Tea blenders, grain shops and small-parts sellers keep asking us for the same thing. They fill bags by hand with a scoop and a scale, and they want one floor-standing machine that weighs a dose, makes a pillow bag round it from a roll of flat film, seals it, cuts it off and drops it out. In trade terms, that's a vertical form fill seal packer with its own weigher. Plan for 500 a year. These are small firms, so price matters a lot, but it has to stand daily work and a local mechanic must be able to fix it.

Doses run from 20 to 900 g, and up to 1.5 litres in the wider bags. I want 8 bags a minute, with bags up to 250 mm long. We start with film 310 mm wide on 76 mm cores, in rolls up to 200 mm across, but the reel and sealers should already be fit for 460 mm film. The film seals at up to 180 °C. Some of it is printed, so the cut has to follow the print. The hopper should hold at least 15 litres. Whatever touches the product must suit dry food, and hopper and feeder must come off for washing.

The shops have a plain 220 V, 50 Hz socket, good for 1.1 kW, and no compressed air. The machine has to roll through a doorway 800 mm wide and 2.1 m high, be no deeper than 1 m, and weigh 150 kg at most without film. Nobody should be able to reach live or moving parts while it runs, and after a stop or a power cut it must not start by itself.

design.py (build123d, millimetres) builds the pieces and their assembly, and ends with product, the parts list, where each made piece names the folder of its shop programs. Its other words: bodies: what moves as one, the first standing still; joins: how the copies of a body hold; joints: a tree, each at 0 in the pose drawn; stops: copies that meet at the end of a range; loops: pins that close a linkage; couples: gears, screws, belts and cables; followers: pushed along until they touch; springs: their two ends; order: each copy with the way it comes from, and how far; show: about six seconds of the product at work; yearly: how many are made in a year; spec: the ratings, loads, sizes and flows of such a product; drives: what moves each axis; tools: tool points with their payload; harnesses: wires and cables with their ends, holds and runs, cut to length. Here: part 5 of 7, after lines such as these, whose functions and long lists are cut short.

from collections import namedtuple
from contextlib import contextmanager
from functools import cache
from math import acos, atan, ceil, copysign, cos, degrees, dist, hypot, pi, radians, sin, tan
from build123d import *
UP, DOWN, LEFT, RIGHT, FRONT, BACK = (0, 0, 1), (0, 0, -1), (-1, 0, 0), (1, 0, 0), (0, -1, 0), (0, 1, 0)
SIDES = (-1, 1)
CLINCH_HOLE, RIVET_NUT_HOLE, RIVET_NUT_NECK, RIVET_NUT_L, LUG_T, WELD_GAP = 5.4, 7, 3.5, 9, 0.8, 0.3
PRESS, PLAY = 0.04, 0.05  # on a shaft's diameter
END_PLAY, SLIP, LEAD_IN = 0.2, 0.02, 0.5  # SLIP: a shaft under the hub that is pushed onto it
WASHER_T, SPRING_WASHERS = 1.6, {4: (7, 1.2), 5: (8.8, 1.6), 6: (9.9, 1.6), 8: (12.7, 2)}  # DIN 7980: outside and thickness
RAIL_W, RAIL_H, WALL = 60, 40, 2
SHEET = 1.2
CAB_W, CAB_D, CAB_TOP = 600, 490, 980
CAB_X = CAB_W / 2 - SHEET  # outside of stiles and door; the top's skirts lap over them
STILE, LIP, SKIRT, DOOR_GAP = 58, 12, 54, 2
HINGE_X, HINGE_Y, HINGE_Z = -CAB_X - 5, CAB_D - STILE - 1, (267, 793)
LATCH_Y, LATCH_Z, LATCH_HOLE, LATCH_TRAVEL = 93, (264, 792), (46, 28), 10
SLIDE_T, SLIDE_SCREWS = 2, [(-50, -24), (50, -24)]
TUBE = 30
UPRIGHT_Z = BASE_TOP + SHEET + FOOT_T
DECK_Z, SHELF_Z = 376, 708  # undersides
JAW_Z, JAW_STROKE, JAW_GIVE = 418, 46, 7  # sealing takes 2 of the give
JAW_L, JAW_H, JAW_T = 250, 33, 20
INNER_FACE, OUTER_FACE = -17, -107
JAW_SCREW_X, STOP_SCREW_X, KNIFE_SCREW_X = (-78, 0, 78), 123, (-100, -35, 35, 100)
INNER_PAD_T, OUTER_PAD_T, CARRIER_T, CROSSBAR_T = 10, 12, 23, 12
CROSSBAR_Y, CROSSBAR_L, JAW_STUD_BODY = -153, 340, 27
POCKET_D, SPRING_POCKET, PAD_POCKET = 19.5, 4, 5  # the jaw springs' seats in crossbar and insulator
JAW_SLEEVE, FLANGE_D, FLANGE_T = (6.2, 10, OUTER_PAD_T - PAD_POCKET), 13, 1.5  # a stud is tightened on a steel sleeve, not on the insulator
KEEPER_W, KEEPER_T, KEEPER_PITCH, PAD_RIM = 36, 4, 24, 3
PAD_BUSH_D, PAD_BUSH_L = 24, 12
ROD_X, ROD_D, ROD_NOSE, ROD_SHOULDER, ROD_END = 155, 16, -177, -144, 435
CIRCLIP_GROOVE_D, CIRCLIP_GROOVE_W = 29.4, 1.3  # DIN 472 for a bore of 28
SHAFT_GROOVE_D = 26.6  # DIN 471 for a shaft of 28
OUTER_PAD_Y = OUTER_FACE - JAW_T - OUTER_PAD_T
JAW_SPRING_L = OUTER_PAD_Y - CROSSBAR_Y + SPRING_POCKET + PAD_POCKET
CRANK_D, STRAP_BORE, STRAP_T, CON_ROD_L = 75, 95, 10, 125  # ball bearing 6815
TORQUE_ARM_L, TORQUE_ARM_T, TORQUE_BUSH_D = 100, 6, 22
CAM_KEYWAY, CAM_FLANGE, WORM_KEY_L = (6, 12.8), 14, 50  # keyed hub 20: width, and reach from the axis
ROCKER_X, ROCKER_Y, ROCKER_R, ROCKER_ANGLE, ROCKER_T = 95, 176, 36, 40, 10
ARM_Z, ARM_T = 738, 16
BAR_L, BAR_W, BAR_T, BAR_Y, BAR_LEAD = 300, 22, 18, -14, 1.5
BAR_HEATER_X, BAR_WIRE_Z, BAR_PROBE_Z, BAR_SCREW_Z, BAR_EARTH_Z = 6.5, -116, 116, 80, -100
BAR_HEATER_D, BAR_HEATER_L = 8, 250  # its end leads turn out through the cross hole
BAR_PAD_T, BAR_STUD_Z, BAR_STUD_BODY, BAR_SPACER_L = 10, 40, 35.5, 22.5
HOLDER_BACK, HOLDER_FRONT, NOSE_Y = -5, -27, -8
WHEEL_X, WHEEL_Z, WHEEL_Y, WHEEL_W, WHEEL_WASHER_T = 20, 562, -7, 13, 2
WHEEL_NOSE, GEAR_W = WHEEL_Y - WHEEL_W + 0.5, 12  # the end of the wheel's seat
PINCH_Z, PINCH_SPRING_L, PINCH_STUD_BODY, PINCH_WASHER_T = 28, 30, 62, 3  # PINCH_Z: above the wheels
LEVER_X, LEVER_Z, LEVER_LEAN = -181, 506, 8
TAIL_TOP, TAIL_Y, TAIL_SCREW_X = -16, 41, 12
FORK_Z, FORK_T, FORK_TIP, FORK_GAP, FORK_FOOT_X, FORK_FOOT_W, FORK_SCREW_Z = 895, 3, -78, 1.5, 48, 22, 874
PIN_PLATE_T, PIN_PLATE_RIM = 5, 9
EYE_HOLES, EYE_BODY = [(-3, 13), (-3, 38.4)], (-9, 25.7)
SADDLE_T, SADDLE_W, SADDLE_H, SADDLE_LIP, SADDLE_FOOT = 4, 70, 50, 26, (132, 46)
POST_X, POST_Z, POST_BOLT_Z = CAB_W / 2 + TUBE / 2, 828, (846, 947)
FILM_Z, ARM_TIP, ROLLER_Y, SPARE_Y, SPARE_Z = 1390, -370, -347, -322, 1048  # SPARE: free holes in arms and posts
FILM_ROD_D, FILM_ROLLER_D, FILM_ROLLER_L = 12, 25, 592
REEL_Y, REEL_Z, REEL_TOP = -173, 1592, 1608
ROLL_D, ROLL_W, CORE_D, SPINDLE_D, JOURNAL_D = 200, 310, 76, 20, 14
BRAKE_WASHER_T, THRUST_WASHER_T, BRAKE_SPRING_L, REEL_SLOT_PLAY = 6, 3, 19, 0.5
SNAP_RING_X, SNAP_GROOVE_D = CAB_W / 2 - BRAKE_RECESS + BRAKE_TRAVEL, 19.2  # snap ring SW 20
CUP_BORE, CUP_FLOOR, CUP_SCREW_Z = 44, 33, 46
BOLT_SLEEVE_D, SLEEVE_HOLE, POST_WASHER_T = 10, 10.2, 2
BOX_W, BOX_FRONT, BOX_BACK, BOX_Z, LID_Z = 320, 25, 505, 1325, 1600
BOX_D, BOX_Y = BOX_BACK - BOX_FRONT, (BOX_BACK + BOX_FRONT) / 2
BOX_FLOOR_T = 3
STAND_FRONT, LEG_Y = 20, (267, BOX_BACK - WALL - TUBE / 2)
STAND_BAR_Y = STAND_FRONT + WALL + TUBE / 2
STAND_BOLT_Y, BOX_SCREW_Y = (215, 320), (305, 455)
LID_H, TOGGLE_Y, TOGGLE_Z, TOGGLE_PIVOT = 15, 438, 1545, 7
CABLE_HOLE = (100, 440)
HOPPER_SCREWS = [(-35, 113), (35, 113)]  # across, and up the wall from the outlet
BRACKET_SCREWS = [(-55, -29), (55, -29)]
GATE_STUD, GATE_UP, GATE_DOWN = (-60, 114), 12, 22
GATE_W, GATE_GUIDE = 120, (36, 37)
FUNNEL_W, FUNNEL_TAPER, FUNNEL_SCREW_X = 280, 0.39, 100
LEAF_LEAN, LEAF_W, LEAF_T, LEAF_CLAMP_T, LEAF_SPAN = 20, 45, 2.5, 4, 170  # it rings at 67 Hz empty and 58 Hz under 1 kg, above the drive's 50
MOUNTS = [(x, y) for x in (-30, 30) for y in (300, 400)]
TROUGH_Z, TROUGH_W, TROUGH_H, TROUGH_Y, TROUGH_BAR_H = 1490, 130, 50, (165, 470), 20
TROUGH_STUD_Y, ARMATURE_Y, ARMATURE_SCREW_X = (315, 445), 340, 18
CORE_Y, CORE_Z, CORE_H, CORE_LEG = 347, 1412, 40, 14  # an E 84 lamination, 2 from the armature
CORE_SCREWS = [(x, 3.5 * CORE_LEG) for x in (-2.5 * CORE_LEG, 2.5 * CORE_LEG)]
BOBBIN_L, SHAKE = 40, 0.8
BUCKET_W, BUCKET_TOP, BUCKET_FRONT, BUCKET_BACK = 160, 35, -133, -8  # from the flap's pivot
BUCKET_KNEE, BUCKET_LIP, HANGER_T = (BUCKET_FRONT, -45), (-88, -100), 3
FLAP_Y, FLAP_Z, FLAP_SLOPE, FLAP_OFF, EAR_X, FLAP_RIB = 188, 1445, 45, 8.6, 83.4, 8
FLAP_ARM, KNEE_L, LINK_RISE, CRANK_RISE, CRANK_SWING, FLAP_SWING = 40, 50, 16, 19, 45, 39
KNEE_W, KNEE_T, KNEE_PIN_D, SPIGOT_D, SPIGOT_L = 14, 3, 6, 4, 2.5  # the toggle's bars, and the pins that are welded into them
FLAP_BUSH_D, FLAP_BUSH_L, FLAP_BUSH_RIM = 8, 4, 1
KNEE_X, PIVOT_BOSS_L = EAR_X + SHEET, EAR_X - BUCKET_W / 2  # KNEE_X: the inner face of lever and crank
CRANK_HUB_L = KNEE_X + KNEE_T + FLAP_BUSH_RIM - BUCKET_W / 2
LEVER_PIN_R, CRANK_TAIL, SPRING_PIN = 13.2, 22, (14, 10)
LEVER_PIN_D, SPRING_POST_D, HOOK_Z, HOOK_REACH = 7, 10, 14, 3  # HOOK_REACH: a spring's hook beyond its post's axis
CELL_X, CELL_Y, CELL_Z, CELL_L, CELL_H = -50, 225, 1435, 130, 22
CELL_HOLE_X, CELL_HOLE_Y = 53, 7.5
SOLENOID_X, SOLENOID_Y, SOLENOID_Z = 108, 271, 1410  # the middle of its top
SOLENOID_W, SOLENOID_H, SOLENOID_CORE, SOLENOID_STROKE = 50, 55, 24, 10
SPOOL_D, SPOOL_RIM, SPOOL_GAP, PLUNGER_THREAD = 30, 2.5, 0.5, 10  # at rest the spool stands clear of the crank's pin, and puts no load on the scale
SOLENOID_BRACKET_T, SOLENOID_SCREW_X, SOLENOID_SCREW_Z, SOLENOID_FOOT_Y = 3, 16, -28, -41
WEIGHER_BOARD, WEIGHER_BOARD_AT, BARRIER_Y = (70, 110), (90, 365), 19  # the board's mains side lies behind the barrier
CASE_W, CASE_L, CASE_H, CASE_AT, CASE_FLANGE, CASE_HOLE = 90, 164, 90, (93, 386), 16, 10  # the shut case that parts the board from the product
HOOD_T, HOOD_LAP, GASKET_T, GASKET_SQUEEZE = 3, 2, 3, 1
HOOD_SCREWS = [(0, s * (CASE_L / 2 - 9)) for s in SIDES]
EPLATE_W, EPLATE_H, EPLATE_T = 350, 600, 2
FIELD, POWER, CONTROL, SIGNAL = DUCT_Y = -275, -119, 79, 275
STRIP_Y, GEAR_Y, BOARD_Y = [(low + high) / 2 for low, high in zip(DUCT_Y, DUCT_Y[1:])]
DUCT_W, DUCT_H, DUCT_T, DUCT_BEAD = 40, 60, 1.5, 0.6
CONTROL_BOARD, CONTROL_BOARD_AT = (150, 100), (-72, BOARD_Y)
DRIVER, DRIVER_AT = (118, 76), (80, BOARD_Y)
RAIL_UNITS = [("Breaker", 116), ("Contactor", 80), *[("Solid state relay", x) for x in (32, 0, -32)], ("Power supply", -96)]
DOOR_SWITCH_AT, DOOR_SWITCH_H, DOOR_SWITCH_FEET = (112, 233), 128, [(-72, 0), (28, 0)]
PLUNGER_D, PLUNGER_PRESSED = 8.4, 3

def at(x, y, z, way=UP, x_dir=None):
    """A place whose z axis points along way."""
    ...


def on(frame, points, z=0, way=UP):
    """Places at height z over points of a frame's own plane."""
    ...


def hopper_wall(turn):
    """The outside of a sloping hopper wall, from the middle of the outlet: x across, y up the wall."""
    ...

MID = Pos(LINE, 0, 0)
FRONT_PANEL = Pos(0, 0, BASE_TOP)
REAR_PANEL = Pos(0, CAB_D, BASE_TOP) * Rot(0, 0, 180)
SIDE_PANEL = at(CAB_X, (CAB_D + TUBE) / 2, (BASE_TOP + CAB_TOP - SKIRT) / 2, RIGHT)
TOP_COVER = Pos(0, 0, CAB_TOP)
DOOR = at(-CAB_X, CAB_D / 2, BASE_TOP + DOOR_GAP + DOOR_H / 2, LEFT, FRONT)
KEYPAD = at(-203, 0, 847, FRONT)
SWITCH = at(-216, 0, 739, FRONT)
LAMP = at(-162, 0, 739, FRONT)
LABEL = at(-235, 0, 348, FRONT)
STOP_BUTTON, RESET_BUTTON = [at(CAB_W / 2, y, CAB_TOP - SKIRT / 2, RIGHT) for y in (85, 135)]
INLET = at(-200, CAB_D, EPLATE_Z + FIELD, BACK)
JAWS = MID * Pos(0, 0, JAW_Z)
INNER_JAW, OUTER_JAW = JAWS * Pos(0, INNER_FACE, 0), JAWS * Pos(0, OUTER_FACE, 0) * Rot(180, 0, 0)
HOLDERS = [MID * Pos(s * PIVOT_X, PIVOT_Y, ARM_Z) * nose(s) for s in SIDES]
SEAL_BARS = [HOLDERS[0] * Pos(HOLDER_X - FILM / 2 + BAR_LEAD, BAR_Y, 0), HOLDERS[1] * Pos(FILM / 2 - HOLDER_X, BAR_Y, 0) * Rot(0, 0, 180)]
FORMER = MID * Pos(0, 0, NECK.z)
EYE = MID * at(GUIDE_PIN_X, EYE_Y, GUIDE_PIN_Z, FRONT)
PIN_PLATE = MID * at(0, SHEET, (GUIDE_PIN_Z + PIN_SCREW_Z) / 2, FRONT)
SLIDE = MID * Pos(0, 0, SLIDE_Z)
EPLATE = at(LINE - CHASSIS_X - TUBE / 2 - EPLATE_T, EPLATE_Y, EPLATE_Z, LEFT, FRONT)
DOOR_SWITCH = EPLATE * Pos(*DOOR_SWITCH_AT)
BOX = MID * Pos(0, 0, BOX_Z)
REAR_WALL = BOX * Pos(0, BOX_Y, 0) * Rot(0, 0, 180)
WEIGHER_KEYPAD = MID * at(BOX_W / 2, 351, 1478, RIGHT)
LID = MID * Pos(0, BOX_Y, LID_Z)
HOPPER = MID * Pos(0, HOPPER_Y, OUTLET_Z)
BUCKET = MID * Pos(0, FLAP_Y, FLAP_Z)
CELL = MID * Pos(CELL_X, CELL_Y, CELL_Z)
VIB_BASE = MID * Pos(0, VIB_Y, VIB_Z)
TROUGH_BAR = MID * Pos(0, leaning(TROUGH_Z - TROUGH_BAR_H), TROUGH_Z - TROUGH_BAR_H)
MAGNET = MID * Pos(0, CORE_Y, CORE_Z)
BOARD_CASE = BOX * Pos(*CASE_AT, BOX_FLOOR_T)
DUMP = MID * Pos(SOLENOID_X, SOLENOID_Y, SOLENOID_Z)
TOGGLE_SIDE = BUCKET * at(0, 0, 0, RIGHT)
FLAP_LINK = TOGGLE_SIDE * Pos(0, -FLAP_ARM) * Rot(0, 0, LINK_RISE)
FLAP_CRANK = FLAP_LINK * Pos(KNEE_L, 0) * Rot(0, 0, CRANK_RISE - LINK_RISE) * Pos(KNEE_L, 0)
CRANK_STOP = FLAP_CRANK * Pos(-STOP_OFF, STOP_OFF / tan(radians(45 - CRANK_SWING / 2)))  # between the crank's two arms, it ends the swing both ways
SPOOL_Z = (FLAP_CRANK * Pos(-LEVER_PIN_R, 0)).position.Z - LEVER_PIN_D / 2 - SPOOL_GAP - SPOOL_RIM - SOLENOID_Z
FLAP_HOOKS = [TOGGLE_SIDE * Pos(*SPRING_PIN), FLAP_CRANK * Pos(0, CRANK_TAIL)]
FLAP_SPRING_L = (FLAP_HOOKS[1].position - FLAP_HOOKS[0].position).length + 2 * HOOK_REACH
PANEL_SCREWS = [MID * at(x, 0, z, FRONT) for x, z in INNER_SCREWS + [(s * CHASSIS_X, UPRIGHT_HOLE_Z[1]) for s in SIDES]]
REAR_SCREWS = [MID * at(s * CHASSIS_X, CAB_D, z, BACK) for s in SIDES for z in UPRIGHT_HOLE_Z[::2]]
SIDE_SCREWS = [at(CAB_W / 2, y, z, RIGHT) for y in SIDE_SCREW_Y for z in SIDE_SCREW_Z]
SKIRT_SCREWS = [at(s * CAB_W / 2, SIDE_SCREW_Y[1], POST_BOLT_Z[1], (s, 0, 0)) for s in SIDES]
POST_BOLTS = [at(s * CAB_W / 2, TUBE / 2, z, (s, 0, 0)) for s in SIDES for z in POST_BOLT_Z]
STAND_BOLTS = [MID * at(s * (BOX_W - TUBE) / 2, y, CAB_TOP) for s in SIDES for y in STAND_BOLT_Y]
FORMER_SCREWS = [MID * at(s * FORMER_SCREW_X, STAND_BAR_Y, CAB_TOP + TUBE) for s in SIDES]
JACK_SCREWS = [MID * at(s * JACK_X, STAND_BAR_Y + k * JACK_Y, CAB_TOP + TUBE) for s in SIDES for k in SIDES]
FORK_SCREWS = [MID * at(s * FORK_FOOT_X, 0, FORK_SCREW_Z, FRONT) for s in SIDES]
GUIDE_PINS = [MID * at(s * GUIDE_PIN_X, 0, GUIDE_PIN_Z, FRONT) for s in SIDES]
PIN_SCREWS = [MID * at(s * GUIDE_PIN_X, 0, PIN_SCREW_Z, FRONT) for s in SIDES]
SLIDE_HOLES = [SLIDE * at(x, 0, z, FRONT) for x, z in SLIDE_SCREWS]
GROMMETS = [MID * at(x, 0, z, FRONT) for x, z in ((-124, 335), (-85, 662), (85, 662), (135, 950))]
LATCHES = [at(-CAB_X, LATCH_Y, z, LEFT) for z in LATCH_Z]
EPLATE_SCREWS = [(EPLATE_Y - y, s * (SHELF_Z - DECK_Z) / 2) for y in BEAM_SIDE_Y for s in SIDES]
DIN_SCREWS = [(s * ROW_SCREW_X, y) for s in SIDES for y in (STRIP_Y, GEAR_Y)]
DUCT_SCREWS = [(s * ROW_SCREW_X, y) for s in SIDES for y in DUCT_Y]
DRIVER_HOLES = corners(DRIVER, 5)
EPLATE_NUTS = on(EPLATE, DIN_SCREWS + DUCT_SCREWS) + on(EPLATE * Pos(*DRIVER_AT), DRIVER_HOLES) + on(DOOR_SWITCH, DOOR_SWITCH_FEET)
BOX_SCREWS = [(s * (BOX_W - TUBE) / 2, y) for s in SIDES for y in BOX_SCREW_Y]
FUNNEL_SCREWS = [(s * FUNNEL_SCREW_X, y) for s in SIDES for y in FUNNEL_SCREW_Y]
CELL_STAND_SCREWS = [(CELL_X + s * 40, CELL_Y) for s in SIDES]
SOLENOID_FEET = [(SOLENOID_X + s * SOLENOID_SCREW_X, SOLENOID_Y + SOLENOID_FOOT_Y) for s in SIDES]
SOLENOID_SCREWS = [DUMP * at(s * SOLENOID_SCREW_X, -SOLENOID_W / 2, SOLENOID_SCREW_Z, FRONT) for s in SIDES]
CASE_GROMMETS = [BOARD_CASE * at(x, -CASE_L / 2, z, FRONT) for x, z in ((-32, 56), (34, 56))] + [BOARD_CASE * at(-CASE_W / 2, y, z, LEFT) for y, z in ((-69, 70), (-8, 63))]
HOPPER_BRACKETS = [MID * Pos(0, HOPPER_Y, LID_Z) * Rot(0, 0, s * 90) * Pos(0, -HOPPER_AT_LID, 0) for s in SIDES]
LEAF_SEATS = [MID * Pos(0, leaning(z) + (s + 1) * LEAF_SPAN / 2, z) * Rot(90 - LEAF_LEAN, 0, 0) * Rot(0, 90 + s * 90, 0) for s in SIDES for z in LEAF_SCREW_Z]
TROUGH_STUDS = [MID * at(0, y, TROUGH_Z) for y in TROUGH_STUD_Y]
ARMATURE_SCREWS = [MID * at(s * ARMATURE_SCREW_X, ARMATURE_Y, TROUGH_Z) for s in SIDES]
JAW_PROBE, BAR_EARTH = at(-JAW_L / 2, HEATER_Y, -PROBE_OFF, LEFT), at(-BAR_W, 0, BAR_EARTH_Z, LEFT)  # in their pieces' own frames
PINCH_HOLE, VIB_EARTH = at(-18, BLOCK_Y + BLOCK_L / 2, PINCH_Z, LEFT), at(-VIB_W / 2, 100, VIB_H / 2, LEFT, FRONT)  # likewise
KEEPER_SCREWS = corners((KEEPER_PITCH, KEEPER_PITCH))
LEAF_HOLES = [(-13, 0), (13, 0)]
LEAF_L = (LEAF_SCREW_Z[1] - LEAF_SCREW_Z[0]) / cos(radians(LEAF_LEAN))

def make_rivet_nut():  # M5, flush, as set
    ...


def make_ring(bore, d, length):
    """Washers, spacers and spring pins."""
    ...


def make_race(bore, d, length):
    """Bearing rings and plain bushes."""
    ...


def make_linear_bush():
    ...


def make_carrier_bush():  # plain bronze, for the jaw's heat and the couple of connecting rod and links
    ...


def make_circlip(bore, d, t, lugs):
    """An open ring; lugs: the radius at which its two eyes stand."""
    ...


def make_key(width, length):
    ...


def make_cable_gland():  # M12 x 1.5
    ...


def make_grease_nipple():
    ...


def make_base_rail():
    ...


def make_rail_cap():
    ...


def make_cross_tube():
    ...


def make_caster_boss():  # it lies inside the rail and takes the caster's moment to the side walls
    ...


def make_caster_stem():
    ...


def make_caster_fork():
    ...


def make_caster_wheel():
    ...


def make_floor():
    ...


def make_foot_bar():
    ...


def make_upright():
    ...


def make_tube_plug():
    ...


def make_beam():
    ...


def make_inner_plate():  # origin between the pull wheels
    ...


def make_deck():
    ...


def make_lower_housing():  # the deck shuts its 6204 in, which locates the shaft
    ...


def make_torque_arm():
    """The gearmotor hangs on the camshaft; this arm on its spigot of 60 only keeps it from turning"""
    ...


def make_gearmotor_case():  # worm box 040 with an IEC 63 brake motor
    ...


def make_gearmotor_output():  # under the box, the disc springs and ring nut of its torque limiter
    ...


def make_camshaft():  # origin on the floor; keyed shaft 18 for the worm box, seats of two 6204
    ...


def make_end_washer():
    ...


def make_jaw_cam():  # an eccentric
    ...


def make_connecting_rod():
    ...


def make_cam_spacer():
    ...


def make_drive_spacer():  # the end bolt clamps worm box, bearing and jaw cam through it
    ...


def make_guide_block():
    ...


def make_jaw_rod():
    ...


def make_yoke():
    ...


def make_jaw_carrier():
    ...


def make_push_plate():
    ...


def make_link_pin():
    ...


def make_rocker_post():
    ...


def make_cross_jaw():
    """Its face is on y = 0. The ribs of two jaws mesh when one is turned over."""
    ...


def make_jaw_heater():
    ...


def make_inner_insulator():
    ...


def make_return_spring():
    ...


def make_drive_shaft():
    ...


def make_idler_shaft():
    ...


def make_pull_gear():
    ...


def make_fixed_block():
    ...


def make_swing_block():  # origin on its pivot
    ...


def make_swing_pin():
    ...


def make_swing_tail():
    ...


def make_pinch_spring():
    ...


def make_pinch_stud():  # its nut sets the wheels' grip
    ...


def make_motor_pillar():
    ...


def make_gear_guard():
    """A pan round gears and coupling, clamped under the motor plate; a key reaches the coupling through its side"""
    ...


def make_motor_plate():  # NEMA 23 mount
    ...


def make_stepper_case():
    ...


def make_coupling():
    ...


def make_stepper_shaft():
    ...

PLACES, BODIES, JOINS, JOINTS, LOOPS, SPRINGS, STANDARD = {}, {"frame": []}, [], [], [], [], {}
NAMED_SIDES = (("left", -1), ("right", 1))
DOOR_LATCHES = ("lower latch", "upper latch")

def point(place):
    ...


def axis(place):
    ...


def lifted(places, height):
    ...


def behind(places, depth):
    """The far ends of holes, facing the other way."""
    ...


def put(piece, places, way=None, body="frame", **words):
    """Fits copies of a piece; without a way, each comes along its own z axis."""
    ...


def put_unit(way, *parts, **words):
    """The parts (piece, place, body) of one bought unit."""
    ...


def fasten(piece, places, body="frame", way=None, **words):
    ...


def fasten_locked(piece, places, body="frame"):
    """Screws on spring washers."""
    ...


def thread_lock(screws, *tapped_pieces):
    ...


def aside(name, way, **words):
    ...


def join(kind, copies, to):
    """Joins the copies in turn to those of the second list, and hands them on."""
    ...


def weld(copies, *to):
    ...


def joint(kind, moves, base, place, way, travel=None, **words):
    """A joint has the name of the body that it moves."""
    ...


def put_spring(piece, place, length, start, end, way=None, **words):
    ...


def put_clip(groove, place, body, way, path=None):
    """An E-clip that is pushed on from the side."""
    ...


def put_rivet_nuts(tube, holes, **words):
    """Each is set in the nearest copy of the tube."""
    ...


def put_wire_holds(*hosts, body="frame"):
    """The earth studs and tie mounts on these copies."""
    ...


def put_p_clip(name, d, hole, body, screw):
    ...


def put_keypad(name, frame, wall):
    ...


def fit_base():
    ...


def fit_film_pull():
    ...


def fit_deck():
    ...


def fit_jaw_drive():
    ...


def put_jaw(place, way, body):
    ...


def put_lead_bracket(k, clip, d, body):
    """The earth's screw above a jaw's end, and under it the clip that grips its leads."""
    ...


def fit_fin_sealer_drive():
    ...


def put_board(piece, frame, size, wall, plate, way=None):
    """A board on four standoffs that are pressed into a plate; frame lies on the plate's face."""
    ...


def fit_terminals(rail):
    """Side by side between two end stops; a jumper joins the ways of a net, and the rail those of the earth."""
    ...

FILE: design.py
def fit_electrics():
    join("press", put("Tube plug", lifted(PLACES["Upright"], SHELF_Z - UPRIGHT_Z), travel=30), [f"Upright-{k + 1}" for k in range(len(PLACES["Upright"]))])
    put_wire_holds("Upright-1", "Beam-2", "Inner plate-1", "Gear guard-1", "Deck-1", "Shelf-1", "Floor-1")
    with aside("electric plate", LEFT):
        plate = put("Electric plate", EPLATE)
        join("press", fasten("Clinch nut M4", behind(EPLATE_NUTS, EPLATE_T)), plate)
        put_wire_holds(*plate)
        put_board("Control board", EPLATE * Pos(*CONTROL_BOARD_AT), CONTROL_BOARD, EPLATE_T, plate)
        rails = put("DIN rail", on(EPLATE, [(0, STRIP_Y), (0, GEAR_Y)]))
        put("Duct", on(EPLATE, [(0, y) for y in DUCT_Y]))
        fasten("Button screw M4x6", on(EPLATE, DIN_SCREWS, 1) + on(EPLATE, DUCT_SCREWS, DUCT_T))
        fit_terminals(rails[0])
        for piece, x in RAIL_UNITS:
            join("snap", put(piece, EPLATE * Pos(x, GEAR_Y)), rails[1:])
        put("Stepper driver", EPLATE * Pos(*DRIVER_AT))
        with aside("door switch", LEFT):
            stem = DOOR_SWITCH * Pos(0, 0, DOOR_SWITCH_H + EPLATE_T)
            put_unit(LEFT, ("Door switch case", stem, "frame"), ("Door switch plunger", stem, "door switch"))
            fasten("Thin nut M12x1", behind([stem], EPLATE_T), way=LEFT)
            put("Door switch bracket", DOOR_SWITCH, travel=25)
            fasten("Thin nut M12x1", stem)
        fasten("Button screw M4x8", on(EPLATE * Pos(*DRIVER_AT), DRIVER_HOLES, 3) + on(DOOR_SWITCH, DOOR_SWITCH_FEET, EPLATE_T))
    joint("slide", "door switch", "frame", stem, LEFT, [0, PLUNGER_PRESSED])
    fasten("Button screw M5x12", on(EPLATE, EPLATE_SCREWS))


def fit_cabinet():
    lever = at(LEVER_X, 0, LEVER_Z, FRONT, DOWN)
    with aside("front panel", FRONT):
        panel = put("Front panel", FRONT_PANEL)
        join("press", fasten("Clinch nut M4", behind(SIDE_SCREWS[:3], 2 * SHEET)), panel)
        jamb = Pos(LIP - CAB_X, STILE, sum(LATCH_Z) / 2)
        stop = weld(put("Door stop", jamb, RIGHT, travel=40), *panel)
        join("glue", put("Door buffer", jamb, BACK), stop)
        put_wire_holds(*panel)
        put_keypad("packer display", KEYPAD, SHEET)
        join("glue", put("Warning label", LABEL), panel)
        join("snap", put_unit(FRONT, ("Switch case", SWITCH, "frame"), ("Switch rocker", SWITCH, "power switch"))[:1] + put("Pilot lamp", LAMP), panel)
        join("snap", put("Jaw grommet", GROMMETS[0]) + put("Lead grommet", GROMMETS[1:]), panel)
        put_unit(FRONT, ("Lever boss", lever, "frame"), ("Lever handle", lever * Rot(0, 0, LEVER_LEAN), "release lever"))
        fasten("Thin nut M16x1.5", behind([lever], SHEET), travel=60)
        eccentric = lever * Rot(0, 0, LEVER_LEAN) * Pos(0, 0, -TAIL_Y)
        put("Eccentric", eccentric * Pos(0, 0, -7), BACK, "release lever")
        fasten("Set screw M5x8", eccentric * at(12, 0, 0, RIGHT), "release lever")
        with aside("bag slide", FRONT):
            slide = put("Bag slide", SLIDE)
            join("press", fasten("Clinch nut M4", lifted(SLIDE_HOLES, SLIDE_T), way=[(0, -3, 0), (0, 0, -130)]), slide)
        fasten("Button screw M4x6", behind(SLIDE_HOLES, SHEET))
        put("Pin plate", PIN_PLATE, BACK)
        fasten("Button screw M5x8", PIN_SCREWS)
        put("Guide pin", GUIDE_PINS)
        fasten("Hex bolt M6x16", behind(GUIDE_PINS, SHEET + PIN_PLATE_T))
        put("Forming fork", FORMER, FRONT)
        fasten("Button screw M5x10", lifted(FORK_SCREWS, FORK_T))
        fasten("Nut M5", behind(FORK_SCREWS, SHEET))
        put("Sensor clamp", EYE)
        fasten("Set screw M5x8", EYE * at(14, 0, -6, RIGHT))
        put("Mark sensor", EYE)
        fasten("Cap screw M3x20", on(EYE, EYE_HOLES, 11))
    fasten("Button screw M5x10", PANEL_SCREWS)
    joint("hinge", "power switch", "frame", SWITCH, DOWN, [0, 22])
    joint("hinge", "release lever", "frame", lever, BACK, [0, 190])
    with aside("rear panel", BACK):
        rear = put("Rear panel", REAR_PANEL)
        join("press", fasten("Clinch nut M4", behind(SIDE_SCREWS[3:] + SKIRT_SCREWS, 2 * SHEET)), rear)
        put_wire_holds(*rear)
        join("snap", put("Mains inlet", INLET), rear)
    fasten("Button screw M5x10", REAR_SCREWS)
    with aside("top cover and stand", UP):
        cover = put("Top cover", TOP_COVER)
        weld(put("Top rib", [MID * Pos(s * (BOX_W - TUBE) / 2, 0, CAB_TOP - SHEET) for s in SIDES], DOWN), *cover)  # spot welds
        join("snap", put("Grommet", on(MID, [CABLE_HOLE], CAB_TOP)), cover)
        put_wire_holds(*cover)
        for name, place in (("Stop button", STOP_BUTTON), ("Reset button", RESET_BUTTON)):
            put_unit(RIGHT, (f"{name} case", place, "frame"), (f"{name} head", place, name.lower()))
            put("Stop button nut", behind([place], SHEET), travel=45)
            joint("slide", name.lower(), "frame", place, LEFT, [0, 4])
        fit_stand()
    fasten("Button screw M4x8", SKIRT_SCREWS)

def fit_door_and_side():
    join("snap", put("Duct cover", lifted(PLACES["Duct"], DUCT_H - DUCT_T)), [f"Duct-{k + 1}" for k in range(len(DUCT_Y))])
    hinges = [Pos(HINGE_X, HINGE_Y, z) for z in HINGE_Z]
    with aside("door", LEFT):
        door = put("Door", DOOR, body="door")
        put_wire_holds(*door, body="door")
    for hinge in hinges:
        join("weld", put_unit(LEFT, ("Hinge pin half", hinge, "frame"), ("Hinge eye half", hinge, "door")), ["Rear panel-1"] + door)
    for s, name, latch in zip(SIDES, DOOR_LATCHES, LATCHES):
        join("snap", put_unit([(30, 0, 0), (0, 30, s * 60), (800, 0, 0)], ("Latch case", latch, "door"), ("Latch slider", latch, name))[:1], door)
        joint("slide", name, "door", latch, BACK, [0, LATCH_TRAVEL])
    joint("hinge", "door", "frame", hinges[0], DOWN, [0, 180], lifts_off=True, after={name: LATCH_TRAVEL for name in DOOR_LATCHES})
    with aside("side panel", RIGHT):
        put_wire_holds(*put("Side panel", SIDE_PANEL))
    fasten("Button screw M4x8", SIDE_SCREWS)


def fit_stand():
    x, low, high = (BOX_W - TUBE) / 2, CAB_TOP + TUBE / 2, BOX_Z - TUBE / 2
    with aside("stand", UP):
        runners = put("Stand runner", [MID * Pos(s * x, 0, low) for s in SIDES])
        join("weld", put("Bolt sleeve", STAND_BOLTS), [runner for runner in runners for _ in STAND_BOLT_Y])
        weld(put("Stand front tie", MID * Pos(0, STAND_BAR_Y, low)) + put("Stand tie", [MID * Pos(0, y, low) for y in LEG_Y]), *runners)
        legs = join("weld", put("Stand leg", [MID * Pos(s * x, y, CAB_TOP + TUBE) for y in LEG_Y for s in SIDES]), runners)
        bearers = put("Stand bearer", [MID * Pos(s * x, 0, high) for s in SIDES])
        join("weld", legs, bearers)
        weld(put("Stand tie", [MID * Pos(0, y, high) for y in LEG_Y]), *bearers)
        for tubes, z, front in ((runners, low, STAND_FRONT + WALL), (bearers, high, LEG_Y[0] - TUBE / 2)):
            join("weld", put("Tube cap", [MID * at(s * x, y, z, way) for y, way in ((front, FRONT), (BOX_BACK - WALL, BACK)) for s in SIDES]), tubes)
        put_rivet_nuts("Stand bearer", on(BOX, BOX_SCREWS))
        put_rivet_nuts("Stand front tie", FORMER_SCREWS)
    fasten("Hex bolt M6x40", lifted(STAND_BOLTS, TUBE))
    fasten("Nut M6", behind(STAND_BOLTS, 2 * SHEET))


def fit_sealers():
    put_lead_bracket(0, "inner clip", 5, "inner jaw")
    for s, body in zip(SIDES, ("idler wheel", "film pull")):
        shaft = MID * at(s * WHEEL_X, 0, WHEEL_Z, BACK)
        put("Wheel key", shaft * at(3.2, 0, (WHEEL_NOSE + WHEEL_Y) / 2, RIGHT, UP), [(5, 0, 0), (0, -200, 0)], body)
        put("Pull wheel", shaft, FRONT, body)
        put("Wheel washer", shaft * at(0, 0, WHEEL_Y - WHEEL_W, DOWN), body=body)
        fasten("Lock nut M5", shaft * at(0, 0, WHEEL_Y - WHEEL_W - WHEEL_WASHER_T, DOWN), body)
    for (side, s), bar, body in zip(NAMED_SIDES, SEAL_BARS, ("bar give", "right arm")):
        arm, holder = f"{side} arm", HOLDERS[s > 0]
        studs = [bar * at(-BAR_W - BAR_PAD_T - FLANGE_T, 0, k * BAR_STUD_Z, LEFT) for k in SIDES]
        with aside(f"{side} seal bar", FRONT):
            put("Seal bar", bar, body=body)
            put("Bar heater", bar * Pos(-BAR_HEATER_X, 0, 0), body=body)
            fasten("Set screw M4x10", bar * at(-BAR_HEATER_X - BAR_HEATER_D / 2 - 10, 0, BAR_SCREW_Z, LEFT), body)
            put("Bar insulator", bar * Pos(-BAR_W, 0, 0) * Rot(180 * (s > 0), 0, 0), axis(studs[0]), body)
            put_p_clip(f"{side} pad", 3 + (s > 0), bar * at(-BAR_W - BAR_PAD_T, 0, 0, LEFT, (0, s, 0)), body, "M4x10")
            put("Bar sleeve", studs, body=body)
            put("Bar stud", studs, body=body)
            fasten_locked("Button screw M4x8", [bar * BAR_EARTH * Pos(0, 0, LUG_T)], body)
            if s < 0:
                put("Thermocouple", bar * at(-BAR_W, 0, BAR_PROBE_Z, LEFT), body=body)
                for stud in studs:
                    put_spring("Bar spring", stud, BAR_SPACER_L + BAR_LEAD, body, arm)
                joint("slide", body, arm, studs[0], axis(studs[0]), [0, BAR_LEAD])
            else:
                put("Thermal cut-out", bar * at(-BAR_W, 0, BAR_PROBE_Z, LEFT), body=body)
                put("Bar spacer", studs, body=body)
            put("Bar holder", holder, axis(studs[0]), arm)
            seats = [holder * at(s * ARM_T / 2, BAR_Y, k * BAR_STUD_Z, (s, 0, 0)) for k in SIDES]
            fasten("Washer M6", seats, body)
            put("Metal lock nut", lifted(seats, WASHER_T), body=body, travel=30)
        fasten_locked("Hex bolt M8x35", [holder * at(0, HOLDER_FRONT, 0, FRONT)], arm)
    with aside("outer jaw", FRONT):
        put("Outer insulator", JAWS * at(0, OUTER_FACE - JAW_T, 0, FRONT), body="jaw give")
        put_jaw(OUTER_JAW, BACK, "jaw give")
        put_lead_bracket(1, "outer clip", 4, "jaw give")
        put("Thermocouple", OUTER_JAW * JAW_PROBE, body="jaw give")
        keepers = [JAWS * at(s * ROD_X, OUTER_PAD_Y, 0, FRONT) for s in SIDES]
        put("Jaw bush", lifted(keepers, -PAD_BUSH_L), body="jaw give")
        put("Bush keeper", keepers, body="jaw give")
        fasten("Countersunk screw M4x16", [hole for keeper in keepers for hole in on(keeper, KEEPER_SCREWS, KEEPER_T)], "jaw give")
        studs = [JAWS * at(x, OUTER_PAD_Y + PAD_POCKET - FLANGE_T, 0, FRONT) for x in JAW_SCREW_X]
        put("Jaw sleeve", studs, body="jaw give")
        put("Jaw stud", studs, body="jaw give")
    for pocket in lifted(studs, -FLANGE_T):
        put_spring("Jaw spring", pocket, JAW_SPRING_L, "jaw give", "jaw rods")
    crossbar = JAWS * at(0, CROSSBAR_Y, 0, FRONT)
    ends = on(crossbar, [(s * ROD_X, 0) for s in SIDES])
    fasten("Thin nut M12", lifted(ends, -6), "jaw rods")
    with aside("crossbar", FRONT):
        stops = on(crossbar, [(s * STOP_SCREW_X, 0) for s in SIDES])
        put("Crossbar", crossbar, body="jaw rods")
        fasten_locked("Button screw M5x20", lifted(stops, CROSSBAR_T), "jaw rods")
        put("Jaw stop", behind(stops, 0), body="jaw rods")
    fasten("Nut M12", lifted(ends, CROSSBAR_T), "jaw rods")
    seats = on(crossbar, [(x, 0) for x in JAW_SCREW_X], CROSSBAR_T)
    fasten("Washer M6", seats, "jaw give")
    put("Metal lock nut", lifted(seats, WASHER_T), body="jaw give", travel=30)
    joint("slide", "jaw give", "jaw rods", studs[1], FRONT, [0, JAW_GIVE])
    for k, (bar, body) in enumerate(zip(SEAL_BARS, ("bar give", "right arm")), 1):  # once the heaters' leads are fished out of the cross holes
        join("press", put("Lead bush", bar * at(8 - BAR_W, 0, BAR_WIRE_Z, LEFT), body=body, travel=20), [f"Seal bar-{k}"])


def fit_former():
    with aside("former", FRONT):
        halves = put("Left former half", FORMER)
        halves += weld(put("Right former half", FORMER, RIGHT), *halves)
        weld(put("Former bracket", FORMER, BACK), *halves)
        fasten("Set screw M5x8", lifted(JACK_SCREWS, 8))
    fasten("Washer M5", lifted(FORMER_SCREWS, SADDLE_T))
    fasten("Hex bolt M5x16", lifted(FORMER_SCREWS, SADDLE_T + 1))


def fit_film_frame():
    put("Post shim", POST_BOLTS[::2])
    for side, s in NAMED_SIDES:
        with aside(f"{side} film frame", (s, 0, 0)):
            post = put("Film post", Pos(s * POST_X, TUBE / 2, POST_Z))
            weld(put("Post sleeve", POST_BOLTS[s + 1:s + 3]), *post)
            arm = weld(put("Film arm", Pos(s * POST_X, 0, FILM_Z), FRONT), *post)
            join("weld", put("Bolt sleeve", [at(s * CAB_W / 2, y, FILM_Z, (s, 0, 0)) for y in (TUBE / 2, ROLLER_Y)]), post + arm)
            weld(put(f"{side.capitalize()} reel post", Pos(s * POST_X, REEL_Y, REEL_Z)), *arm)
            join("weld", put("Tube cap", [at(s * POST_X, TUBE / 2, FILM_Z + TUBE / 2 - WALL), at(s * POST_X, ARM_TIP + WALL, FILM_Z, FRONT)]), post + arm)
    fasten("Washer M8", lifted(POST_BOLTS, TUBE))
    fasten("Hex bolt M8x45", lifted(POST_BOLTS, TUBE + WASHER_T))
    for s, bolts in zip(SIDES, (POST_BOLTS[:2], POST_BOLTS[2:])):
        way = [(-s * 15, 0, 0), (0, 200, -60), (s * 300, 0, 0)]
        put("Post washer", behind(bolts, 2 * SHEET), way)
        fasten("Nut M8", behind(bolts, 2 * SHEET + POST_WASHER_T), way=way)
    roller = at(0, ROLLER_Y, FILM_Z, RIGHT)
    put("Film rod", at(0, TUBE / 2, FILM_Z, RIGHT), UP)
    with aside("film roller", UP):
        tube = put("Film roller", roller, body="film roller")
        join("press", put("Roller bush", [roller * at(0, 0, s * FILM_ROLLER_L / 2, (0, 0, s)) for s in SIDES], body="film roller"), tube)
        put("Film rod", roller)
    fasten("Hex bolt M6x40", [at(s * (POST_X + TUBE / 2), y, FILM_Z, (s, 0, 0)) for s in SIDES for y in (TUBE / 2, ROLLER_Y)])
    joint("hinge", "film roller", "frame", roller, RIGHT)


def fit_vibrator():
    with aside("vibrator", UP):
        put("Vibrator base", VIB_BASE)
        put("Rubber mount", on(BOX, MOUNTS, BOX_FLOOR_T), DOWN)
        fasten_locked("Button screw M4x8", [VIB_BASE * VIB_EARTH * Pos(0, 0, LUG_T)])
        put("Magnet riser", MAGNET)
        core = put("Magnet core", MAGNET)
        fasten_locked("Cap screw M4x80", on(MAGNET, CORE_SCREWS, CORE_H))
        with aside("coil", FRONT):
            coil = MAGNET * at(0, 3 * CORE_LEG, CORE_H / 2, FRONT)
            bobbin = join("glue", put("Bobbin", coil), core)
            winding = join("glue", put("Magnet coil", coil, in_place="wound"), bobbin)
            join("glue", put("Coil wrap", coil, in_place="wound"), winding)
        for k, (low, high) in enumerate((LEAF_SEATS[:2], LEAF_SEATS[2:])):
            leaf = put("Leaf spring", low)
            put("Leaf clamp", lifted([low], LEAF_T))
            thread_lock(fasten("Cap screw M5x16", on(low, LEAF_HOLES, LEAF_T + LEAF_CLAMP_T)), "Vibrator base-1")
            if not k:
                with aside("trough bar", LEFT):
                    put("Trough bar", TROUGH_BAR, body="trough")
                    put("Armature", MID * Pos(0, ARMATURE_Y, TROUGH_Z - TROUGH_BAR_H), DOWN, "trough")
                    fasten_locked("Cap screw M5x20", lifted(ARMATURE_SCREWS, -10), "trough")
            put("Leaf clamp", lifted([high], LEAF_T), body="trough")
            thread_lock(fasten("Cap screw M5x16", on(high, LEAF_HOLES, LEAF_T + LEAF_CLAMP_T), "trough"), "Trough bar-1")
            SPRINGS.append({"copy": leaf[0], "from": ["frame", point(low)], "to": ["trough", point(high)]})
    fasten("Button screw M6x10", on(BOX, MOUNTS, 0, DOWN))
    # Two parallel leaves move the trough on a flat arc, and the base floats on its rubber mounts: a slide on the frame
    joint("slide", "trough", "frame", LEAF_SEATS[0] * Pos(0, LEAF_L / 2, LEAF_T / 2), axis(LEAF_SEATS[0]), [-SHAKE, SHAKE], flexes="Leaf spring-1")


def put_trough():
    with aside("trough", UP):
        tray = put("Trough", MID * Pos(0, 0, TROUGH_Z), body="trough")
        weld(put("Trough end", MID * at(0, TROUGH_Y[1], TROUGH_Z + TROUGH_H / 2, BACK), body="trough") + put("Trough stud", behind(TROUGH_STUDS, 0), body="trough"), *tray)
    fasten("Lock nut M5", behind(TROUGH_STUDS, TROUGH_BAR_H), "trough", [(0, 0, -14), (-100, 0, 0), (0, 0, 400)])


def put_flap_bush(holes, seats, body="frame"):
    join("press", put("Flap bush", holes, body=body, travel=20), seats)


def put_flap(sides, bearer):
    """The flap on its bushed pin, and the toggle that holds it shut."""
    def pivots(x):
        return [BUCKET * at(s * x, 0, 0, (s, 0, 0)) for s in SIDES]

    def outside(place):
        return place * Pos(0, 0, KNEE_X + KNEE_T)

    slope, wrist, knee = BUCKET * Rot(FLAP_SLOPE, 0, 0), outside(FLAP_LINK), outside(FLAP_LINK * Pos(KNEE_L, 0))
    put_flap_bush(pivots(BUCKET_W / 2 + SHEET), weld(put("Pivot boss", behind(pivots(BUCKET_W / 2)[:1], 0), travel=20), sides[0]) + bearer)
    with aside("flap", DOWN):
        flap = put("Flap", slope, body="flap")
        rib = weld(put("Flap rib", slope * Pos(0, -14, -FLAP_OFF - SHEET), DOWN, "flap"), *flap)
        hub = weld(put("Pivot boss", pivots(KNEE_X)[0], body="flap"), *flap)
        lever = weld(put("Flap lever", lifted([TOGGLE_SIDE], KNEE_X), body="flap"), *flap, *rib)
        weld(put("Knee pin", wrist, body="flap") + put("Spring post", outside(FLAP_HOOKS[0]), body="flap"), *lever)
        put_flap_bush(behind(pivots(EAR_X), 0), hub + lever, "flap")
    put("Flap pin", TOGGLE_SIDE)
    for end in pivots(KNEE_X + PIVOT_BOSS_L):
        put_clip(4, end, "frame", UP)
    with aside("flap crank", RIGHT):
        crank = put("Flap crank", lifted([FLAP_CRANK], KNEE_X), body="flap crank")
        hub = weld(put("Pivot boss", behind([FLAP_CRANK], -KNEE_X), body="flap crank"), *crank)
        for piece, place in (("Knee pin", knee), ("Lever pin", outside(FLAP_CRANK * Pos(-LEVER_PIN_R, 0))), ("Spring post", outside(FLAP_HOOKS[1]))):
            weld(put(piece, place, body="flap crank"), *crank)
        put_flap_bush([outside(FLAP_CRANK)] + behind([FLAP_CRANK], PIVOT_BOSS_L - KNEE_X), crank + hub, "flap crank")
    put_clip(4, FLAP_CRANK * Pos(0, 0, BUCKET_W / 2 + CRANK_HUB_L), "frame", BACK)
    with aside("flap link", RIGHT):
        eyes = lifted([wrist, knee], FLAP_BUSH_RIM + END_PLAY / 2)
        put_flap_bush(behind(eyes, 0), put("Flap link", eyes[0], body="flap link"), "flap link")
    for pin, body in ((wrist, "flap"), (knee, "flap crank")):
        put_clip(4, pin * Pos(0, 0, FLAP_BUSH_L), body, DOWN)
    start, end = [(outside(hook) * Pos(0, 0, HOOK_Z)).position for hook in FLAP_HOOKS]
    pull = (end - start).normalized()
    put_spring("Flap spring", at(*start, tuple(pull), tuple(pull.cross(Vector(RIGHT)))) * Pos(0, 0, -HOOK_REACH), FLAP_SPRING_L, "flap", "flap crank", RIGHT)
    joint("hinge", "flap crank", "frame", outside(FLAP_CRANK), LEFT, [0, CRANK_SWING])
    joint("hinge", "flap link", "flap crank", knee, RIGHT)
    joint("hinge", "flap", "frame", BUCKET, RIGHT, [-0.1, FLAP_SWING])  # it shuts a hair further as the knee passes straight
    LOOPS.append({"between": ["flap link", "flap"], "at": point(wrist), "axis": RIGHT})
    LOOPS.append({"between": ["dump", "flap crank"], "type": "slot", "at": point(FLAP_CRANK * Pos(-LEVER_PIN_R, 0, SOLENOID_X - SPOOL_D / 2 + 4)), "axis": RIGHT, "along": BACK})


def fit_scale():
    live_end = CELL * Pos(CELL_HOLE_X, 0, CELL_H)
    pair = [(0, s * CELL_HOLE_Y) for s in SIDES]
    with aside("solenoid", UP):  # it pushes straight up, the way the load cell measures
        put("Solenoid bracket", DUMP)
        put_unit(BACK, ("Solenoid case", DUMP, "frame"), ("Solenoid plunger", DUMP, "dump"))
        thread_lock(put("Plunger spool", lifted([DUMP], SPOOL_Z), body="dump", travel=20), "Solenoid plunger-1")
        fasten_locked("Cap screw M4x10", lifted(SOLENOID_SCREWS, SOLENOID_BRACKET_T))
    fasten("Button screw M4x8", on(BOX, SOLENOID_FEET, BOX_FLOOR_T + SOLENOID_BRACKET_T))
    joint("slide", "dump", "frame", DUMP, UP, [0, SOLENOID_STROKE])
    with aside("load cell", UP):
        put_wire_holds(*put("Cell stand", CELL))
        put("Load cell", CELL)
        fasten("Cap screw M6x20", on(CELL * Pos(-CELL_HOLE_X, 0, 0), pair, -10, DOWN), way=[(0, 0, -25), (-100, 0, 0)])
    fasten("Cap screw M6x16", on(BOX, CELL_STAND_SCREWS, 0, DOWN))
    with aside("bucket", [(-10, 0, 0), (0, 0, 400)]):
        front = put("Bucket front", BUCKET)
        sides = [name for s in SIDES for name in weld(put("Bucket side", BUCKET * Pos(s * (BUCKET_W + SHEET) / 2, 0, 0), (s, 0, 0)), *front)]
        back = weld(put("Bucket back", BUCKET), *sides)
        weld(put("Bucket hanger", live_end, BACK), *back)
        bearer = weld(put("Crank bearer", lifted([TOGGLE_SIDE], BUCKET_W / 2), BACK), *back, sides[1])
        weld(put("Crank post", lifted([FLAP_CRANK, CRANK_STOP], BUCKET_W / 2)), *bearer)
        put_flap(sides, bearer)
    fasten_locked("Cap screw M6x16", on(live_end, pair, HANGER_T))


def fit_weigher():
    toggles = [MID * at(s * BOX_W / 2, TOGGLE_Y, TOGGLE_Z, (s, 0, 0), (0, s, 0)) for s in SIDES]
    with aside("weigher", UP):
        floor = put("Weigher floor", BOX)
        join("press", fasten("Clinch nut M4", on(BOX, FUNNEL_SCREWS, BOX_FLOOR_T) + on(BOX, SOLENOID_FEET, 0, DOWN)), floor)
        walls = weld(put("Weigher front wall", BOX * Pos(0, BOX_Y, 0)), *floor)
        walls += weld(put("Weigher rear wall", REAR_WALL), *floor, *walls)
        for (side, s), toggle, wall in zip(NAMED_SIDES, toggles, walls):
            weld(put_unit((s, 0, 0), ("Toggle base", toggle, "frame"), ("Toggle lever", toggle, f"{side} toggle"))[:1], wall)  # spot welds
            joint("hinge", f"{side} toggle", "frame", toggle * Pos(0, 0, TOGGLE_PIVOT), (0, s, 0), [0, 26])
        case = weld(put("Case front wall", BOARD_CASE), *floor)
        case += weld(put("Case rear wall", BOARD_CASE * Rot(0, 0, 180)), *floor, *case)
        put_wire_holds(*floor)
        join("glue", put("Rating plate", MID * at(-BOX_W / 2, 243, 1370, LEFT)), walls)
        join("snap", put("Floor grommet", on(BOX, [CABLE_HOLE], BOX_FLOOR_T)), floor)
        join("press", fasten("Clinch nut M4", on(BOARD_CASE, HOOD_SCREWS, CASE_H - SHEET, DOWN)), case)
        join("snap", put("Case grommet", CASE_GROMMETS, travel=20), case[:1])
        put_board("Weigher board", BOX * Pos(*WEIGHER_BOARD_AT, BOX_FLOOR_T), WEIGHER_BOARD, BOX_FLOOR_T, floor, [(0, 0, 15), (0, 20, 0), (0, 0, 400)])
        put_keypad("weigher display", WEIGHER_KEYPAD, SHEET)
        fit_scale()
        fit_vibrator()
        with aside("funnel", DOWN):
            back = put("Funnel back", BOX)
            slope = degrees(atan(FUNNEL_TAPER))
            sides = [name for s in SIDES for name in put("Funnel side", BOX * Pos(s * FUNNEL_W / 2, 0, 0) * Rot(0, s * slope, 0) * at(s * SHEET / 2, 0, 0, RIGHT), (s, 0, 0))]
            weld(back + put("Funnel front", BOX, FRONT), *sides)
        fasten("Hex bolt M4x8", on(BOX, FUNNEL_SCREWS, -SHEET, DOWN), travel=10)
    fasten("Button screw M5x12", on(BOX, BOX_SCREWS, BOX_FLOOR_T), travel=400)
    hood = BOARD_CASE * Pos(0, 0, CASE_H + GASKET_T - GASKET_SQUEEZE)
    with aside("board hood", [(0, 0, 10), (0, 30, 0), (0, 0, 400)]):
        pane = put("Board hood", hood)
        join("glue", put("Hood gasket", hood, DOWN), pane)
    fasten("Cap screw M4x10", on(hood, HOOD_SCREWS, HOOD_T))
    put_trough()
    with aside("lid and hopper", UP, aside={"Toggle lever-1": (-20, 0, 0), "Toggle lever-2": (20, 0, 0)}):  # the latches are open
        lid = put("Lid", LID, body="lid")
        weld(put("Toggle keeper", [toggle * Pos(0, LID_Z - TOGGLE_Z - 7, 3) for toggle in toggles], body="lid"), *lid)  # spot welds
        feet = [hole for bracket in HOPPER_BRACKETS for hole in on(bracket, BRACKET_SCREWS)]
        join("press", fasten("Clinch nut M4", behind(feet, SHEET), "lid"), lid)
        with aside("hopper", UP):
            front = put("Hopper end", HOPPER, body="lid")
            sides = [name for s in SIDES for name in put("Hopper side", HOPPER * Rot(0, 0, s * 90), (s, 0, 0), "lid")]
            weld(front + put("Hopper end", HOPPER * Rot(0, 0, 180), BACK, "lid"), *sides)
            wall = HOPPER * hopper_wall(0)
            weld(put("Weld stud", on(wall, [GATE_STUD, GATE_GUIDE]), body="lid"), *front)
            put("Flow gate", wall, body="gate")
            fasten("Nylon washer M5", on(wall, [GATE_GUIDE], SHEET), "lid")
            fasten("Lock nut M5", on(wall, [GATE_GUIDE], SHEET + 1), "lid")
            fasten("Wing nut M5", wall * Pos(*GATE_STUD, SHEET) * Rot(0, 0, 70), "lid")
            for s, bracket in zip(SIDES, HOPPER_BRACKETS):
                holes = on(HOPPER * hopper_wall(s * 90), HOPPER_SCREWS)
                put("Hopper bracket", bracket, (s, 0, 0), "lid")
                fasten("Button screw M4x8", behind(holes, SHEET), "lid")
                fasten("Lock nut M4", lifted(holes, SHEET), "lid", travel=12)
        fasten("Button screw M4x8", lifted(feet, SHEET), "lid")
    joint("slide", "lid", "frame", LID, UP, [0, 120], loose=True, after={f"{side} toggle": 26 for side, _ in NAMED_SIDES})
    joint("slide", "gate", "lid", wall * Pos(*GATE_STUD), axis(wall * at(0, 0, 0, BACK)), [-GATE_DOWN, GATE_UP], holds_by=["Wing nut M5-1", "Flow gate-1"])


def fit_reel_and_film():
    reel = at(0, REEL_Y, REEL_Z, RIGHT)
    brake = reel * Pos(0, 0, CAB_W / 2 - BRAKE_WASHER_T - BRAKE_SPRING_L)
    holders = [MID * at(s * ROLL_W / 2, REEL_Y, REEL_Z, (-s, 0, 0), UP) for s in SIDES]
    with aside("reel", UP):
        spindle = put("Spindle", reel, body="reel")
        put("Core cup", holders[1], RIGHT, "reel")
        fasten("Set screw M6x10", holders[1] * at(SPINDLE_D / 2 + 10, 0, CUP_SCREW_Z, RIGHT), "reel")
        put("Film roll", MID * reel, LEFT, "reel")
        put("Core holder", holders[0], LEFT, "reel")
        put("Brake collar", brake * Pos(0, 0, -14), body="reel")
        fasten("Set screw M6x10", [place * at(SPINDLE_D / 2 + 10, 0, z, RIGHT) for place, z in ((holders[0], -12), (brake, -7))], "reel")
        put("Brake spring", brake, body="reel")
        put("Brake washer", brake * Pos(0, 0, BRAKE_SPRING_L), body="reel")
        join("snap", put("Snap ring", reel * Pos(0, 0, SNAP_RING_X), body="reel"), spindle)
        put("Thrust washer", reel * Pos(0, 0, -CAB_W / 2), LEFT, "reel")
    joint("hinge", "reel", "frame", reel, RIGHT)
    put("Film web", MID * Pos(0, 0, FILM_Z), in_place="threaded")
    put("Film shoulder", MID * Pos(0, 0, FILM_Z), in_place="threaded")
    put("Film tube", FORMER, in_place="threaded")


for fit in (fit_base, fit_deck, fit_film_pull, fit_jaw_drive, fit_fin_sealer_drive, fit_electrics, fit_cabinet, fit_sealers,
            fit_former, fit_weigher, fit_film_frame, fit_door_and_side, fit_reel_and_film):
    fit()


def placed(piece, shape):
    return [place * shape for place in PLACES[piece]]


if __name__ == "__main__":
    assembly = Compound(children=[
        *placed("Base rail", make_base_rail()),  # Base rail
        *placed("Cross tube", make_cross_tube()),  # Cross tube
        *placed("Rail cap", make_rail_cap()),  # Rail cap
        *placed("Caster boss", make_caster_boss()),  # Caster boss
        *placed("Caster stem", make_caster_stem()),  # Caster stem
        *placed("Caster fork", make_caster_fork()),  # Caster fork
        *placed("Caster wheel", make_caster_wheel()),  # Caster wheel
        *placed("Rivet nut", make_rivet_nut()),  # Rivet nut
        PLACES["Floor"][0] * make_floor(),  # Floor-1
        *placed("Foot bar", make_foot_bar()),  # Foot bar
        *placed("Upright", make_upright()),  # Upright
        *placed("Tube plug", make_tube_plug()),  # Tube plug
        *placed("Beam", make_beam()),  # Beam
        PLACES["Inner plate"][0] * make_inner_plate(),  # Inner plate-1
        PLACES["Deck"][0] * make_deck(),  # Deck-1
        *placed("Guide block", make_guide_block()),  # Guide block
        *placed("Linear bush", make_linear_bush()),  # Linear bush
        *placed("Grease nipple", make_grease_nipple()),  # Grease nipple
        *placed("Bore circlip", make_circlip(24, CIRCLIP_GROOVE_D, 1.2, 11.6)),  # Bore circlip
        *placed("Shaft circlip", make_circlip(SHAFT_GROOVE_D, 32.6, 1.5, 16.4)),  # Shaft circlip
        *placed("Rocker post", make_rocker_post()),  # Rocker post
        PLACES["Lower housing"][0] * make_lower_housing(),  # Lower housing-1
        *placed("Bearing 6204 outer", make_race(29.2, 47, 14)),  # Bearing 6204 outer
        *placed("Bearing 6204 inner", make_race(20, 28.6, 14)),  # Bearing 6204 inner
        PLACES["Gearmotor case"][0] * make_gearmotor_case(),  # Gearmotor case-1
        PLACES["Gearmotor output"][0] * make_gearmotor_output(),  # Gearmotor output-1
        PLACES["Cable gland"][0] * make_cable_gland(),  # Cable gland-1
        PLACES["Torque arm"][0] * make_torque_arm(),  # Torque arm-1
        PLACES["Torque bush"][0] * make_race(12, TORQUE_BUSH_D, ROCKER_T),  # Torque bush-1
        PLACES["Drive spacer"][0] * make_drive_spacer(),  # Drive spacer-1
        PLACES["Swing pin"][0] * make_swing_pin(),  # Swing pin-1
        PLACES["Swing block"][0] * make_swing_block(),  # Swing block-1
        *placed("Bush 12", make_race(12, 14, 10)),  # Bush 12
        *placed("Bearing 6001 outer", make_race(17.7, 28, 8)),  # Bearing 6001 outer
        *placed("Bearing 6001 inner", make_race(12, 17.1, 8)),  # Bearing 6001 inner
        PLACES["Idler shaft"][0] * make_idler_shaft(),  # Idler shaft-1
        *placed("Pull gear", make_pull_gear()),  # Pull gear
        PLACES["Swing tail"][0] * make_swing_tail(),  # Swing tail-1
        PLACES["Fixed block"][0] * make_fixed_block(),  # Fixed block-1
        PLACES["Drive shaft"][0] * make_drive_shaft(),  # Drive shaft-1
        PLACES["Coupling"][0] * make_coupling(),  # Coupling-1
        *placed("Motor pillar", make_motor_pillar()),  # Motor pillar
        PLACES["Gear guard"][0] * make_gear_guard(),  # Gear guard-1
        PLACES["Motor plate"][0] * make_motor_plate(),  # Motor plate-1
        PLACES["Stepper case"][0] * make_stepper_case(),  # Stepper case-1
        PLACES["Stepper shaft"][0] * make_stepper_shaft(),  # Stepper shaft-1
        PLACES["Pinch spring"][0] * make_pinch_spring(),  # Pinch spring-1
        PLACES["Pinch stud"][0] * make_pinch_stud(),  # Pinch stud-1
        PLACES["Pinch washer"][0] * make_ring(6.4, 17, PINCH_WASHER_T),  # Pinch washer-1
        PLACES["Camshaft"][0] * make_camshaft(),  # Camshaft-1
        *placed("Cam key", make_key(6, 20)),  # Cam key
        PLACES["Jaw cam"][0] * make_jaw_cam(),  # Jaw cam-1
        PLACES["Connecting rod"][0] * make_connecting_rod(),  # Connecting rod-1
        PLACES["Bearing 6815 outer"][0] * make_race(85, STRAP_BORE, STRAP_T),  # Bearing 6815 outer-1
        PLACES["Bearing 6815 inner"][0] * make_race(CRANK_D, 84.4, STRAP_T),  # Bearing 6815 inner-1
        PLACES["Cam spacer"][0] * make_cam_spacer(),  # Cam spacer-1
        PLACES["Drive key"][0] * make_key(6, WORM_KEY_L),  # Drive key-1
        PLACES["End washer"][0] * make_end_washer(),  # End washer-1

        *placed("Return spring", make_return_spring()),  # Return spring
        PLACES["Yoke"][0] * make_yoke(),  # Yoke-1
        *placed("Link pin", make_link_pin()),  # Link pin
        *placed("Jaw rod", make_jaw_rod()),  # Jaw rod
        *placed("Yoke pin", make_ring(3, 5 + PRESS, 24)),  # Yoke pin
        PLACES["Jaw carrier"][0] * make_jaw_carrier(),  # Jaw carrier-1
        *placed("Carrier bush", make_carrier_bush()),  # Carrier bush
        PLACES["Push plate"][0] * make_push_plate(),  # Push plate-1
        PLACES["Inner insulator"][0] * make_inner_insulator(),  # Inner insulator-1
        *placed("Cross jaw", make_cross_jaw()),  # Cross jaw
        *placed("Jaw heater", make_jaw_heater()),  # Jaw heater
